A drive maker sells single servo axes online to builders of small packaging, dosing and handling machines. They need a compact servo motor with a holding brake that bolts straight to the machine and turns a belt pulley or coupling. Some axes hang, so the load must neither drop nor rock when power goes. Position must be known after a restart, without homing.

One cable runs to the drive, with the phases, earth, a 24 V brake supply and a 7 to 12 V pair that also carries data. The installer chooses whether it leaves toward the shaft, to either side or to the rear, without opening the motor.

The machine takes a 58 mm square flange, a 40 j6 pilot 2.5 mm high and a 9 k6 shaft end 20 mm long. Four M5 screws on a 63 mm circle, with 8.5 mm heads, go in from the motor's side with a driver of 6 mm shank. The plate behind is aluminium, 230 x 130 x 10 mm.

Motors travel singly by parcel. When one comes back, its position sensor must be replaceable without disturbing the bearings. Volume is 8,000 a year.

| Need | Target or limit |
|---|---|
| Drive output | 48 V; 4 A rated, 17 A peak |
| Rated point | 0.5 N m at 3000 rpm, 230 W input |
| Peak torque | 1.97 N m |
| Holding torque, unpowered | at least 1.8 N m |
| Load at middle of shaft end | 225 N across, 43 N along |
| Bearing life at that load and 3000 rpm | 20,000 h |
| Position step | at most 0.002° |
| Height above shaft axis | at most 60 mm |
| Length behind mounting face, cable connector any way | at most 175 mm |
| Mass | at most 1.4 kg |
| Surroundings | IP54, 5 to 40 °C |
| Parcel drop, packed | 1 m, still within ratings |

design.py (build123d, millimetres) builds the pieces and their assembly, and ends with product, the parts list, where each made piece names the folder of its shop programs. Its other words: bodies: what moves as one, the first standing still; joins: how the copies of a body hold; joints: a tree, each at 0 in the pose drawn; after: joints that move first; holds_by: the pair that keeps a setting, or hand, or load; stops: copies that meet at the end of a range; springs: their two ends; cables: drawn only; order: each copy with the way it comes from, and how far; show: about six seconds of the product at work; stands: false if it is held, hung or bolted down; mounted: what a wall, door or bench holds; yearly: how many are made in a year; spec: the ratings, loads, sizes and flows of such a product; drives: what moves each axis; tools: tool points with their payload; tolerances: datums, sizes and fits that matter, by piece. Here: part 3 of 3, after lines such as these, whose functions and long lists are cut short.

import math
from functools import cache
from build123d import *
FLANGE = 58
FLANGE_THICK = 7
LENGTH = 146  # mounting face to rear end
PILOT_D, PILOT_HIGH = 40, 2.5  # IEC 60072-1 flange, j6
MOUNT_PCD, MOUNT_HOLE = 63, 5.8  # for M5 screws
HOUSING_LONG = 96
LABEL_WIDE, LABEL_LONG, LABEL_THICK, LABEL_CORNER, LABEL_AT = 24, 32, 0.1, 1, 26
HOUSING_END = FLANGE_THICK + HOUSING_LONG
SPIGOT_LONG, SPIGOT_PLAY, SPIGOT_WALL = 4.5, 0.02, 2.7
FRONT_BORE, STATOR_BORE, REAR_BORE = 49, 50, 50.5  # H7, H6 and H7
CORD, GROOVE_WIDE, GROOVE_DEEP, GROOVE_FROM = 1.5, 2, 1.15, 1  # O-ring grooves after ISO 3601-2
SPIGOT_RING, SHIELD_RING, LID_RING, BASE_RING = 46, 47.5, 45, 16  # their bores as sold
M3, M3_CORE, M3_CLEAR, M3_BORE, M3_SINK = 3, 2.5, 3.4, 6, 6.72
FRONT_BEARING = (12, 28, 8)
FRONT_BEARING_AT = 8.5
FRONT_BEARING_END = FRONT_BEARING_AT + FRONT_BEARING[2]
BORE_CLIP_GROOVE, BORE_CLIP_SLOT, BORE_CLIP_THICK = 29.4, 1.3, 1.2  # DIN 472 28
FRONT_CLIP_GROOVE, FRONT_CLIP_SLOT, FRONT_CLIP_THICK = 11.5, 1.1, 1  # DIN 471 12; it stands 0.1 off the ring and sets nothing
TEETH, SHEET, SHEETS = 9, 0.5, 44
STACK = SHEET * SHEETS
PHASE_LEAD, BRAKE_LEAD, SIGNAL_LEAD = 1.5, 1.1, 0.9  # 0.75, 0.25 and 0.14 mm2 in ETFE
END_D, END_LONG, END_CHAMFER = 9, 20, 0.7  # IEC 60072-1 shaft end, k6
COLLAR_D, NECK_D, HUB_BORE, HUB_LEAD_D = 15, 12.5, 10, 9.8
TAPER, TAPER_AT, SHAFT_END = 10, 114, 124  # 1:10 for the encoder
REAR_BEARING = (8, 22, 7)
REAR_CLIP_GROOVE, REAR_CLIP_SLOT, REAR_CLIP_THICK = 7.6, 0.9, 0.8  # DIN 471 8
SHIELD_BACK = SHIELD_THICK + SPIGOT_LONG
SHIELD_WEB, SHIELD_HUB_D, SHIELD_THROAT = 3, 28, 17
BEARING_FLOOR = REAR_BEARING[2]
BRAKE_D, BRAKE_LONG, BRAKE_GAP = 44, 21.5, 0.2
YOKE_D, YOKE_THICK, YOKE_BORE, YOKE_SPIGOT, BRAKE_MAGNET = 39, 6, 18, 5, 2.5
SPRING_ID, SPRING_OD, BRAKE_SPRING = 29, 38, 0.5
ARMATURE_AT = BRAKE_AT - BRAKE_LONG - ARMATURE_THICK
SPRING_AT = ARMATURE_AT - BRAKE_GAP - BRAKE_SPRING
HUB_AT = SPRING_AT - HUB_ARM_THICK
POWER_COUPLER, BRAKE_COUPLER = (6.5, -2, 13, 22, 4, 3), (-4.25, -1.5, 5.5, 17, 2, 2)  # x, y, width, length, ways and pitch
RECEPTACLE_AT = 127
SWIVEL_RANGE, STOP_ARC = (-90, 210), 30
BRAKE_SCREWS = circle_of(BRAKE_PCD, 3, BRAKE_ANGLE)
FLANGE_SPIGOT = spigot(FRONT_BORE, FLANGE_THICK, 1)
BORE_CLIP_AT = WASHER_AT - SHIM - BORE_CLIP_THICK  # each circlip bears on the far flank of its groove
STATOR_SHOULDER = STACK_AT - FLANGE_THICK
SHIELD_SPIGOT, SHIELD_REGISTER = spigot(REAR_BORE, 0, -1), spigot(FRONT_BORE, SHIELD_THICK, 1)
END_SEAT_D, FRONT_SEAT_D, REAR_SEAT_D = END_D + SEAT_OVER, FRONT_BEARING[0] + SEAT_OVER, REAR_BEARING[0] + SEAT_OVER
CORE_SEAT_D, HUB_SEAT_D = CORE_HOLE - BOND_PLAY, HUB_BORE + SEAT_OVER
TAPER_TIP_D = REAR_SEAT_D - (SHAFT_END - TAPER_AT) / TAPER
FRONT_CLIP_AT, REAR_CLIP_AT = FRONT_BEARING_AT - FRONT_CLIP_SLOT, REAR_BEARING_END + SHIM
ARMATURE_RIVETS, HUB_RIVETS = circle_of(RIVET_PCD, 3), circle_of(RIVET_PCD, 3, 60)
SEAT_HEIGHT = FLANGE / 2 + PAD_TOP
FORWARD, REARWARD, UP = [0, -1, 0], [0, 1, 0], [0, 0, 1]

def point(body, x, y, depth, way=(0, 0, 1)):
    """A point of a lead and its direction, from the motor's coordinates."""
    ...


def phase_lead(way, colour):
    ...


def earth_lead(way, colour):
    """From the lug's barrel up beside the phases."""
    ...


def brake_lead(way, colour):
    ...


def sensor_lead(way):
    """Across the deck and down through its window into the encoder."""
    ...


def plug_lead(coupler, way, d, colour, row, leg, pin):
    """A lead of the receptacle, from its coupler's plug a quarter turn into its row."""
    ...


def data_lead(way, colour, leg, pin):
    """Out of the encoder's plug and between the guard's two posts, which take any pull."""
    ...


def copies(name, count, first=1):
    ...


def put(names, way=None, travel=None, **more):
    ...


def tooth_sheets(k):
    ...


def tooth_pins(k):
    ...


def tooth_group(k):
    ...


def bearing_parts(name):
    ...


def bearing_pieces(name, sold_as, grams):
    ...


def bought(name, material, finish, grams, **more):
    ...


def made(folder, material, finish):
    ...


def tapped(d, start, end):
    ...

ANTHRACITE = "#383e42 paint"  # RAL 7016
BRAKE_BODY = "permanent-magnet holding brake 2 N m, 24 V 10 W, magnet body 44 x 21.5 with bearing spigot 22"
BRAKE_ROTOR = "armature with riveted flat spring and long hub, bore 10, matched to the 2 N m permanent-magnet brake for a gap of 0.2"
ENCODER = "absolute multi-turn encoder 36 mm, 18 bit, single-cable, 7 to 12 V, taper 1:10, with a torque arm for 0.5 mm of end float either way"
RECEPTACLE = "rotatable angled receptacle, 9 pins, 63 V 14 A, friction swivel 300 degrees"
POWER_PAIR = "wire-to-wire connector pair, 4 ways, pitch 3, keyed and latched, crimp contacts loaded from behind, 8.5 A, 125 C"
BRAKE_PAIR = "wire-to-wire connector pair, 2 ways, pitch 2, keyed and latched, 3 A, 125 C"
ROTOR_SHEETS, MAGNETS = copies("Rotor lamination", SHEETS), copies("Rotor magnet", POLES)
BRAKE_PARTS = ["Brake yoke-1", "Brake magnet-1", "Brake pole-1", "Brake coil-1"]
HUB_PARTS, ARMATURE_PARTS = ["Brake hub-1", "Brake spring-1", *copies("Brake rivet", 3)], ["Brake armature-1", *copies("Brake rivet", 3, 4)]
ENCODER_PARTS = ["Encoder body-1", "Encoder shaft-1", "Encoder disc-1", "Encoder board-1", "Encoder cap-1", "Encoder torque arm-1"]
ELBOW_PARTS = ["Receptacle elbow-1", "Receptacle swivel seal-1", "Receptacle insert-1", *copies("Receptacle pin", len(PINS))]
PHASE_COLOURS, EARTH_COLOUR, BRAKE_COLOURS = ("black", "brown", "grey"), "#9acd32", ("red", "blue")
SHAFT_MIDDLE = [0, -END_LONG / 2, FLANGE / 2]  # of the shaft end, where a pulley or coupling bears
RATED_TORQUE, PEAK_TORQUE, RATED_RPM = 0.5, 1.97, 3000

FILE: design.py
RADIAL_LOAD, AXIAL_LOAD = 225, 43
CHAIN = 0.05  # on each face between the locating bearing and the wave washer, the circlips or the encoder

product = {
    "name": "Compact servo motor, 58 mm flange, with brake and encoder",
    "yearly": 8000,
    "pieces": {
        "Housing": made("housing", "aluminium 6061-T6", ANTHRACITE),
        "Front flange": made("front_flange", "aluminium A380", "aluminium"),
        "Rear shield": made("rear_shield", "aluminium A380", ANTHRACITE),
        "Rear cover": made("rear_cover", "aluminium A380", ANTHRACITE),
        "Cover lid": made("cover_lid", "aluminium 5052-H32", ANTHRACITE),
        "Lid pad": made("lid_pad", "foam", "dark grey plastic"),
        "Rating label": made("rating_label", "PET", "light grey plastic"),
        "Warning label": bought("hot-surface warning label ISO 7010 W017, self-adhesive, side 25, for 150 C", "PET", "#f9a800 plastic", 0.04),
        "Shaft": made("shaft", "steel C45", "steel"),
        "Stator lamination": made("stator_lamination", "electrical steel M400-50A", "grey steel"),
        "Rotor lamination": made("rotor_lamination", "electrical steel M400-50A", "grey steel"),
        "Tooth insulator": made("tooth_insulator", "PPS-GF40", "#e8e0c8 plastic"),  # it lies against the class F winding
        "Lead duct": made("lead_duct", "PBT-GF30 V0", "#e8e0c8 plastic"),
        "Encoder guard": made("encoder_guard", "PBT-GF30 V0", "#e8e0c8 plastic"),
        "Lead clamp": made("lead_clamp", "silicone", "black rubber"),
        "Balance ring": made("balance_ring", "aluminium 6061-T6", "aluminium"),
        "Interconnect board": made("interconnect_board", "FR4", "green"),
        "Coil": bought("enamelled copper winding wire 0.28 mm, class F, 126 turns", "copper", "copper", 5),
        "Terminal pin": bought("knurled terminal pin 1 x 7.5, tinned", "brass", "tin", 0.05),
        "Stator potting": bought("epoxy potting resin, filled, class F", "epoxy", "#4a3524 plastic", 26),
        "Temperature sensor": bought("Pt1000 temperature sensor, leaded", "ceramic", "white plastic", 0.02),
        "Rotor magnet": bought("NdFeB loaf magnet N38UH, 22 x 10.2 x 3", "neodymium", "nickel", 4.5),
        "Rotor band": bought("aramid yarn in epoxy, wound band", "aramid", "#c9b24a plastic", 0.8),
        **bearing_pieces("Front bearing", "deep groove ball bearing 6001-2RS, 12 x 28 x 8, 5.4 kN, clearance C3, FKM seals, grease for 150 C", 21),
        **bearing_pieces("Rear bearing", "deep groove ball bearing 608-2RS, 8 x 22 x 7, 3.4 kN, clearance C3, FKM seals, grease for 150 C", 12),
        "Shim ring": bought("shim ring 20 x 28 x 0.5, steel, DIN 988", "steel strip, cold rolled", "steel", 1.2),
        "Rear shim": bought("shim ring 8 x 14 x 0.5, steel, DIN 988", "steel strip, cold rolled", "steel", 0.4),
        "Earth washer": bought("spring lock washer M3, DIN 127 B, 3.1 x 6.2 x 0.8", "zinc steel", "zinc steel", 0.11),
        "Bore circlip": bought("bore circlip DIN 472 28 x 1.2, groove 29.4 x 1.3", "spring steel", "blackened spring steel", 1.8, flexible=True),
        "Shaft circlip": bought("shaft circlip DIN 471 12 x 1, groove 11.5 x 1.1", "spring steel", "blackened spring steel", 0.5, flexible=True),
        "Rear circlip": bought("shaft circlip DIN 471 8 x 0.8, groove 7.6 x 0.9", "spring steel", "blackened spring steel", 0.2, flexible=True),
        "Wave washer": bought("wave spring washer for bearing 6001, 27.6 x 23 x 0.4, 2.7 high when free, 60 N at 1.4", "stainless spring steel 301", "bright steel", 0.6, flexible=True),
        "Hub key": bought("parallel key DIN6885 A 3 x 3 x 10, steel C45", "steel C45", "steel", 0.7),
        "Brake yoke": bought(BRAKE_BODY, "mild steel S235", "zinc steel", 77, threads=[tapped(M3, (*p, 0), (*p, 0.5 - YOKE_THICK)) for p in BRAKE_SCREWS]),
        "Brake magnet": bought(BRAKE_BODY, "neodymium", "nickel", 9),
        "Brake pole": bought(BRAKE_BODY, "mild steel S235", "zinc steel", 44),
        "Brake coil": bought(BRAKE_BODY, "copper, potted", "copper", 24),
        "Brake hub": bought(BRAKE_ROTOR, "mild steel S235", "blackened steel", 41),
        "Brake spring": bought(BRAKE_ROTOR, "spring steel", "bright steel", 1.8, flexible=True),
        "Brake armature": bought(BRAKE_ROTOR, "mild steel S235", "grey steel", 17),
        "Brake rivet": bought(BRAKE_ROTOR, "mild steel S235", "bright steel", 0.15),
        "Encoder body": bought(ENCODER, "aluminium", "aluminium", 22),
        "Encoder shaft": bought(ENCODER, "stainless steel 303", "steel", 10),
        "Encoder disc": bought(ENCODER, "glass", "chrome", 1.2),
        "Encoder board": bought(ENCODER, "FR4", "green", 4),
        "Encoder cap": bought(ENCODER, "PBT-GF30", "black plastic", 3),
        "Encoder torque arm": bought(ENCODER, "stainless spring steel 301", "steel", 1.3),
        "Encoder plug": bought("crimp plug, 2 ways, pitch 1.5, key A, latched, 125 C", "PA6-GF30 V0", "white plastic", 0.1),
        "Sensor plug": bought("crimp plug, 2 ways, pitch 1.5, key B, latched, 125 C", "PA6-GF30 V0", "white plastic", 0.1),
        "Power socket": bought(POWER_PAIR, "PA6-GF30 V0", "black plastic", 1),
        "Power plug": bought(POWER_PAIR, "PA6-GF30 V0", "black plastic", 0.9),
        "Brake socket": bought(BRAKE_PAIR, "PA6-GF30 V0", "white plastic", 0.3),
        "Brake plug": bought(BRAKE_PAIR, "PA6-GF30 V0", "white plastic", 0.3),
        "Earth lug": bought("crimp ring terminal M3, bare, 0.75 mm2", "copper", "tin", 0.3),
        "Receptacle base": bought(RECEPTACLE, "zinc", "#1c1c20 paint", 10),
        "Receptacle elbow": bought(RECEPTACLE, "zinc", "#1c1c20 paint", 28),
        "Receptacle swivel seal": bought(RECEPTACLE, "rubber FKM", "black rubber", 0.1),
        "Receptacle insert": bought(RECEPTACLE, "PA6-GF30 V0", "#d2571e plastic", 2.2),
        "Receptacle pin": bought(RECEPTACLE, "brass", "nickel", 0.2),
        "Spigot O-ring": {"bought": f"ORING {SPIGOT_RING}x{CORD}", "material": "rubber FKM"},

        "Shield O-ring": {"bought": f"ORING {SHIELD_RING}x{CORD}", "material": "rubber FKM"},
        "Lid O-ring": {"bought": f"ORING {LID_RING}x{CORD}", "material": "rubber FKM"},
        "Receptacle O-ring": {"bought": f"ORING {BASE_RING}x{CORD}", "material": "rubber FKM"},
        "Shield screw, thread lock": {"bought": "ISO4762 M4x12", "finish": "zinc steel"},
        "Cover screw": {"bought": "ISO4762 M3x35", "finish": "zinc steel"},
        "Lid screw, thread lock": {"bought": "ISO10642 M3x8", "finish": "zinc steel"},
        "Brake screw, thread lock": {"bought": "ISO4762 M3x16", "finish": "zinc steel"},
        "Encoder centre screw, thread lock": {"bought": "ISO4762 M3x10", "finish": "zinc steel"},
        "Torque arm screw, thread lock": {"bought": "ISO4762 M3x6", "finish": "zinc steel"},
        "Earth screw": {"bought": "ISO4762 M3x6", "finish": "zinc steel"},
        "Receptacle screw, thread lock": {"bought": "ISO4762 M2.5x6", "finish": "blackened steel"},
    },
    "bodies": {
        "frame": ["Housing-1"],
        "rotor": ["Shaft-1", *ROTOR_SHEETS, *MAGNETS, *copies("Balance ring", 2), "Rotor band-1", "Shaft circlip-1",
                  "Front bearing inner ring-1", "Front bearing balls-1", "Rear bearing inner ring-1", "Rear bearing balls-1",
                  "Hub key-1", *HUB_PARTS, "Rear shim-1", "Rear circlip-1", "Encoder shaft-1", "Encoder disc-1", "Encoder centre screw, thread lock-1"],
        "armature": ARMATURE_PARTS,
        "elbow": ELBOW_PARTS,
    },
    "joins": [
        *[[a, b, "glue"] for sheets in (*map(tooth_sheets, range(TEETH)), ROTOR_SHEETS) for a, b in zip(sheets, sheets[1:])],  # bonding varnish
        *[[name, "Stator potting-1", "glue"] for k in range(TEETH) for name in (tooth_sheets(k)[0], tooth_sheets(k)[-1], f"Coil-{k + 1}")],
        *[[name, "Stator potting-1", "glue"] for name in (*copies("Tooth insulator", 2 * TEETH), "Housing-1", "Interconnect board-1", "Temperature sensor-1", "Lead duct-1")],
        *[[pin, other, how] for k in range(TEETH) for pin in tooth_pins(k)
          for other, how in ((f"Tooth insulator-{k + 1 + TEETH}", "press"), (f"Coil-{k + 1}", "solder"), ("Interconnect board-1", "solder"))],
        ["Temperature sensor-1", "Interconnect board-1", "solder"],
        *[[name, "Shaft-1", "press"] for name in ("Front bearing inner ring-1", "Rear bearing inner ring-1")],
        *[[name, "Shaft-1", "glue"] for name in (*copies("Balance ring", 2), *ROTOR_SHEETS)],  # epoxy, cured at 120 C, so that the aluminium rings shrink on to their bond
        *[[name, other, "glue"] for name in MAGNETS for other in (*copies("Balance ring", 2), "Rotor band-1")],  # and to its flat on all sheets of the core
        *[[name, "Shaft-1", "snap"] for name in ("Shaft circlip-1", "Rear circlip-1")],  # sprung on to the floors of their grooves
        ["Lead clamp-1", "Rear shield-1", "snap"],
        ["Lid pad-1", "Cover lid-1", "glue"],  # self-adhesive
        ["Rating label-1", "Housing-1", "glue"],
        *[[name, "Housing-1", "glue"] for name in copies("Warning label", 2)],
    ],
    "joints": [
        {"name": "shaft", "type": "hinge", "on": "frame", "moves": "rotor", "at": [0, FRONT_BEARING_AT, FLANGE / 2], "axis": FORWARD, "after": {"brake": BRAKE_GAP}},
        {"name": "brake", "type": "slide", "on": "rotor", "moves": "armature", "at": [0, ARMATURE_AT, FLANGE / 2], "axis": FORWARD, "range": [0, BRAKE_GAP]},
        {"name": "swivel", "type": "hinge", "on": "frame", "moves": "elbow", "at": [0, RECEPTACLE_AT, SEAT_HEIGHT], "axis": UP, "range": list(SWIVEL_RANGE),
         "holds_by": ["Receptacle swivel seal-1", "Receptacle base-1"]},
    ],
    "stops": [
        {"joint": "brake", "at": 0, "between": ["Brake armature-1", "Brake pole-1"]},
        {"joint": "brake", "at": BRAKE_GAP, "between": ["Brake armature-1", "Brake hub-1"]},
        *[{"joint": "swivel", "at": end, "between": ["Receptacle elbow-1", "Receptacle base-1"]} for end in SWIVEL_RANGE],
    ],
    "springs": [{"copy": "Brake spring-1", "from": point("rotor", *HUB_RIVETS[0], SPRING_AT + BRAKE_SPRING / 2)[:2],
                 "to": point("armature", *ARMATURE_RIVETS[0], ARMATURE_AT - BRAKE_SPRING / 2)[:2]}],
    "drives": [{"joint": "shaft", "by": ["Stator potting-1", "Rotor band-1"], "rated": RATED_TORQUE, "peak": PEAK_TORQUE, "speed": 6 * RATED_RPM, "brake": True}],
    "tools": [{"on": "Shaft-1", "at": SHAFT_MIDDLE, "payload_kg": round(RADIAL_LOAD / 9.81)}],
    # Supply, all from the servo drive through the receptacle, whose pins count from 0 as in PINS:
    #   48 V three-phase, 4 A rms: pins 7, 0 and 1, power coupler, three leads of 0.75 mm2, interconnect board, nine coils in star, three side by side in each phase.
    #     The peak of 17 A heats the copper by 40 to 60 K a second. The drive's I2t model of each phase ends it after 1 s from cold and 0.15 s at full heat.
    #   24 V, 0.4 A from the drive's brake output: pins 8 and 3, brake coupler, two leads of 0.25 mm2, brake coil. With no current the brake holds.
    #   7 to 12 V, 0.15 A with the position data on it: pins 5 and 4, a pair of 0.14 mm2, encoder plug.
    #   Pt1000: interconnect board, a pair of 0.14 mm2, sensor plug; the encoder reports the temperature, which guards against slow overload and poor cooling.
    #   Earth: pin 2, power coupler, 0.75 mm2, ring lug under its own screw and lock washer on the rear shield's bare face. Pin 6 is spare.
    # Fuses and the stop circuit are in the cabinet: it takes away the phases and the brake's supply.
    "cables": [
        *[phase_lead(way, colour) for way, colour in enumerate(PHASE_COLOURS)], earth_lead(3, EARTH_COLOUR),
        *[brake_lead(way, colour) for way, colour in enumerate(BRAKE_COLOURS)], sensor_lead(0), sensor_lead(1),
        *[plug_lead(POWER_COUPLER, way, PHASE_LEAD, colour, row=13.7 + 1.7 * way, leg=124.3 + 1.8 * way, pin=pin)
          for way, (colour, pin) in enumerate(zip((*PHASE_COLOURS, EARTH_COLOUR), (7, 0, 1, 2)))],
        *[plug_lead(BRAKE_COUPLER, way, BRAKE_LEAD, colour, row=10.5 + 1.4 * way, leg=127.6 + 1.4 * way, pin=pin) for way, (colour, pin) in enumerate(zip(BRAKE_COLOURS, (8, 3)))],
        data_lead(0, "orange", leg=125, pin=5), data_lead(1, "purple", leg=126.3, pin=4),
    ],
    # The board's five leads and the earth lead come to the line with crimp contacts only, since no plug passes between the brake's yoke and the shield's spigot.
    # Brake and receptacle come with their leads and plugs on. The receptacle's leads are crimped outside it, and its insert is
    # then pushed in from the mouth.
    "order": [
        *map(tooth_group, range(TEETH)),
        {"group": "board", "steps": [put("Interconnect board-1"), put("Temperature sensor-1", FORWARD, 10)]},
        {"group": "stator", "steps": [put("@tooth 1"), *[put(f"@tooth {k + 1}", REARWARD, 40) for k in range(1, TEETH)], put("@board", REARWARD, 10)]},
        # After balancing, the front bearing is pressed by its inner ring, while the shoulder of the brake hub's seat stands on a sleeve.
        {"group": "rotor", "steps": [put("Shaft-1"), put("Balance ring-1", REARWARD, 100), *[put(sheet, REARWARD, 100) for sheet in ROTOR_SHEETS],
                                     put(MAGNETS, REARWARD, 100), put("Balance ring-2", REARWARD, 80), put("Rotor band-1", in_place="wound"),
                                     put(bearing_parts("Front bearing"), FORWARD, 40), put("Shaft circlip-1", FORWARD, 35)]},
        {"group": "shield", "steps": [put("Rear shield-1"), put("Shield O-ring-1", FORWARD, 10), put("Spigot O-ring-2", REARWARD, 10)]},
        # The whole brake is built on the open bench, where it is released and its gap is tried with a feeler all round.
        # The rear bearing is pressed by its inner ring, while the shaft's front shoulder stands on a sleeve.
        {"group": "brake end", "steps": [put("@rotor"), put("Hub key-1", UP, 5), put(HUB_PARTS + ARMATURE_PARTS, REARWARD, 60), put(BRAKE_PARTS, REARWARD, 55),
                                         put(bearing_parts("Rear bearing"), REARWARD, 25), put("Rear shim-1", REARWARD, 20), put("Rear circlip-1", REARWARD, 20),
                                         put("@shield", REARWARD, 30), put(copies("Brake screw, thread lock", 3), REARWARD, 25)]},
        {"group": "flange", "steps": [put("Front flange-1"), put("Spigot O-ring-1", REARWARD, 15)]},
        {"group": "cover", "steps": [put("Rear cover-1"), put("Receptacle O-ring-1", UP, 10), put(["Receptacle base-1", *ELBOW_PARTS], UP, 10),
                                     put(copies("Receptacle screw, thread lock", 4), UP, 35)]},
        {"group": "lid", "steps": [put("Cover lid-1"), put("Lid pad-1", FORWARD, 5)]},
        put("Housing-1"), put("@stator", REARWARD, 85), put("Lead duct-1", REARWARD, 50), put("Stator potting-1", in_place="poured"),
        put("@flange", FORWARD, 20), put(copies("Shield screw, thread lock", 4), FORWARD, 20),
        # A guide in the flange's bore keeps the magnets off the teeth; the front bearing passes the stator and slides into its greased seat.
        # The brake end is held 20 short while the board's leads are fed one by one past the yoke and through the window.
        put("@brake end", REARWARD, 130), put(copies("Shield screw, thread lock", 4, 5), REARWARD, 25),
        put("Wave washer-1", FORWARD, 35), put("Shim ring-1", FORWARD, 35), put("Bore circlip-1", FORWARD, 35),
        # Once clamp and lug are on, the contacts are latched into the power socket and the sensor's plug, and each is tried by a pull.
        put("Lead clamp-1", REARWARD, 15), put("Earth lug-1", REARWARD, 15), put("Earth washer-1", REARWARD, 15), put("Earth screw-1", REARWARD, 20),
        put(ENCODER_PARTS, REARWARD, 15), put("Encoder centre screw, thread lock-1", REARWARD, 25), put(copies("Torque arm screw, thread lock", 2), REARWARD, 30),
        put("Encoder guard-1", REARWARD, 30), put("Sensor plug-1", REARWARD, 15),
        put("@cover", REARWARD, 40), put(copies("Cover screw", 4), REARWARD, 45),
        put("Encoder plug-1", REARWARD, 15), put(["Power socket-1", "Power plug-1"], REARWARD, 10), put(["Brake socket-1", "Brake plug-1"], REARWARD, 10),
        put("Lid O-ring-1", REARWARD, 5), put("@lid", REARWARD, 10), put(copies("Lid screw, thread lock", 4), REARWARD, 15),
        put("Rating label-1", UP, 5), put("Warning label-1", [-1, 0, 0], 5), put("Warning label-2", [1, 0, 0], 5),
    ],
    "show": [
        {"move": {"swivel": 180}, "seconds": 1.2}, {"move": {"brake": BRAKE_GAP}, "seconds": 0.2},
        {"move": {"shaft": 90}, "seconds": 0.5}, {"move": {"shaft": 900}, "seconds": 1.6}, {"move": {"shaft": 0}, "seconds": 1.4},
        {"move": {"brake": 0}, "seconds": 0.2}, {"move": {"swivel": 0}, "seconds": 1.1},
    ],
    "stands": False,
    "mounted": ["Front flange-1"],
    "tolerances": {
        "Front flange": {"general": "ISO 2768-mK", "datums": [[PILOT_D / 2 + 2, 0, 0], [PILOT_D / 2, 0, -PILOT_HIGH / 2]], "features": [
            {"at": [PILOT_D / 2, 0, -PILOT_HIGH / 2], "size": [-0.005, 0.011], "ra": 1.6},  # j6
            {"at": [FRONT_BEARING[1] / 2, 0, FRONT_BEARING_END - 4], "size": "H7", "position": 0.02, "ra": 0.8},
            {"at": [FLANGE_SPIGOT[1][0], 0, FLANGE_THICK + 0.5], "size": "h7", "position": 0.02},
            {"at": [FLANGE / 2 - 2, 0, FLANGE_THICK], "place": CHAIN},
            {"at": [(FRONT_BEARING[1] + BORE_CLIP_GROOVE) / 4, 0, BORE_CLIP_AT], "place": CHAIN}]},
        "Housing": {"general": "ISO 2768-mK", "datums": [[FLANGE / 2 - 2, 0, 0], [FRONT_BORE / 2, 0, SPIGOT_LONG]], "features": [
            {"at": [FRONT_BORE / 2, 0, SPIGOT_LONG], "size": "H7"},
            {"at": [STATOR_BORE / 2, 0, STATOR_SHOULDER + STACK / 2], "size": "H6", "position": 0.03},
            {"at": [REAR_BORE / 2, 0, HOUSING_LONG - SPIGOT_LONG], "size": "H7", "position": 0.03},
            {"at": [FLANGE / 2 - 2, 0, HOUSING_LONG], "place": CHAIN}]},
        "Rear shield": {"general": "ISO 2768-mK", "datums": [[FLANGE / 2 - 2, 0, 0], [SHIELD_SPIGOT[1][0], 0, -0.5]], "features": [
            {"at": [SHIELD_SPIGOT[1][0], 0, -0.5], "size": "h7"},
            {"at": [REAR_BEARING[1] / 2, 0, REAR_BEARING[2] / 2], "size": "H7", "position": 0.02, "ra": 0.8},
            {"at": [SHIELD_HUB_D / 2 - 1, 0, -SPIGOT_LONG], "place": CHAIN}, {"at": [REAR_BEARING[1] / 2 - 1, 0, BEARING_FLOOR], "place": CHAIN},
            {"at": [SHIELD_HUB_D / 2, 0, SHIELD_BACK], "place": CHAIN}]},  # the encoder's seat
        "Shaft": {"general": "ISO 2768-mK", "datums": [[0, 0.5 - NECK_D / 2, HUB_AT], [FRONT_SEAT_D / 2, 0, FRONT_BEARING_END - 4]], "features": [
            {"at": [END_SEAT_D / 2, 0, -END_LONG / 2], "size": "js6", "position": 0.015, "ra": 0.8},  # 9 k6
            {"at": [FRONT_SEAT_D / 2, 0, FRONT_BEARING_END - 4], "size": "js5", "ra": 0.4},
            {"at": [HUB_SEAT_D / 2, 0, HUB_AT + 10], "size": "js6", "position": 0.02, "ra": 0.8},  # 10 k6
            {"at": [REAR_SEAT_D / 2, 0, HOUSING_END + 4], "size": "js5", "position": 0.01, "ra": 0.4},
            # The taper's gauge diameter, at its middle: with the faces of the chain it sets the encoder within 0.35 of the 0.5 that its torque arm takes.
            {"at": [0, 0, (TAPER_AT + SHAFT_END) / 2], "d": (REAR_SEAT_D + TAPER_TIP_D) / 2, "size": "js6", "position": 0.01, "ra": 0.4},
            {"at": [COLLAR_D / 2 - 0.5, 0, FRONT_BEARING_END], "place": CHAIN},
            {"at": [(FRONT_CLIP_GROOVE + FRONT_SEAT_D) / 4, 0, FRONT_CLIP_AT], "place": CHAIN},
            {"at": [(REAR_CLIP_GROOVE + REAR_SEAT_D) / 4, 0, REAR_CLIP_AT + REAR_CLIP_THICK], "place": CHAIN}]},
    },
    # watts: 157 at the shaft, 58 in the hot winding, 10 in the released brake, 5 in iron, bearings and encoder.
    # The rating holds at 40 C on an aluminium plate of 230 x 130 x 10, with the case at some 105 C and the winding at 145 C; on less, the drive lowers the current.
    "spec": {"grams": 1160, "size": [FLANGE + 2 * LABEL_THICK, LENGTH + END_LONG, None], "volts": 48, "watts": 230, "ip": 54, "rpm": RATED_RPM, "celsius": [5, 40],
             "mates": [["Front flange-1", f"PCD {MOUNT_PCD}"]],
             "loads": [{"on": "Shaft-1", "newtons": RADIAL_LOAD, "way": [0, 0, -1], "at": SHAFT_MIDDLE}, {"on": "Shaft-1", "newtons": AXIAL_LOAD, "way": REARWARD, "at": SHAFT_MIDDLE},
                       {"joint": "shaft", "newton_metres": PEAK_TORQUE}]},
}
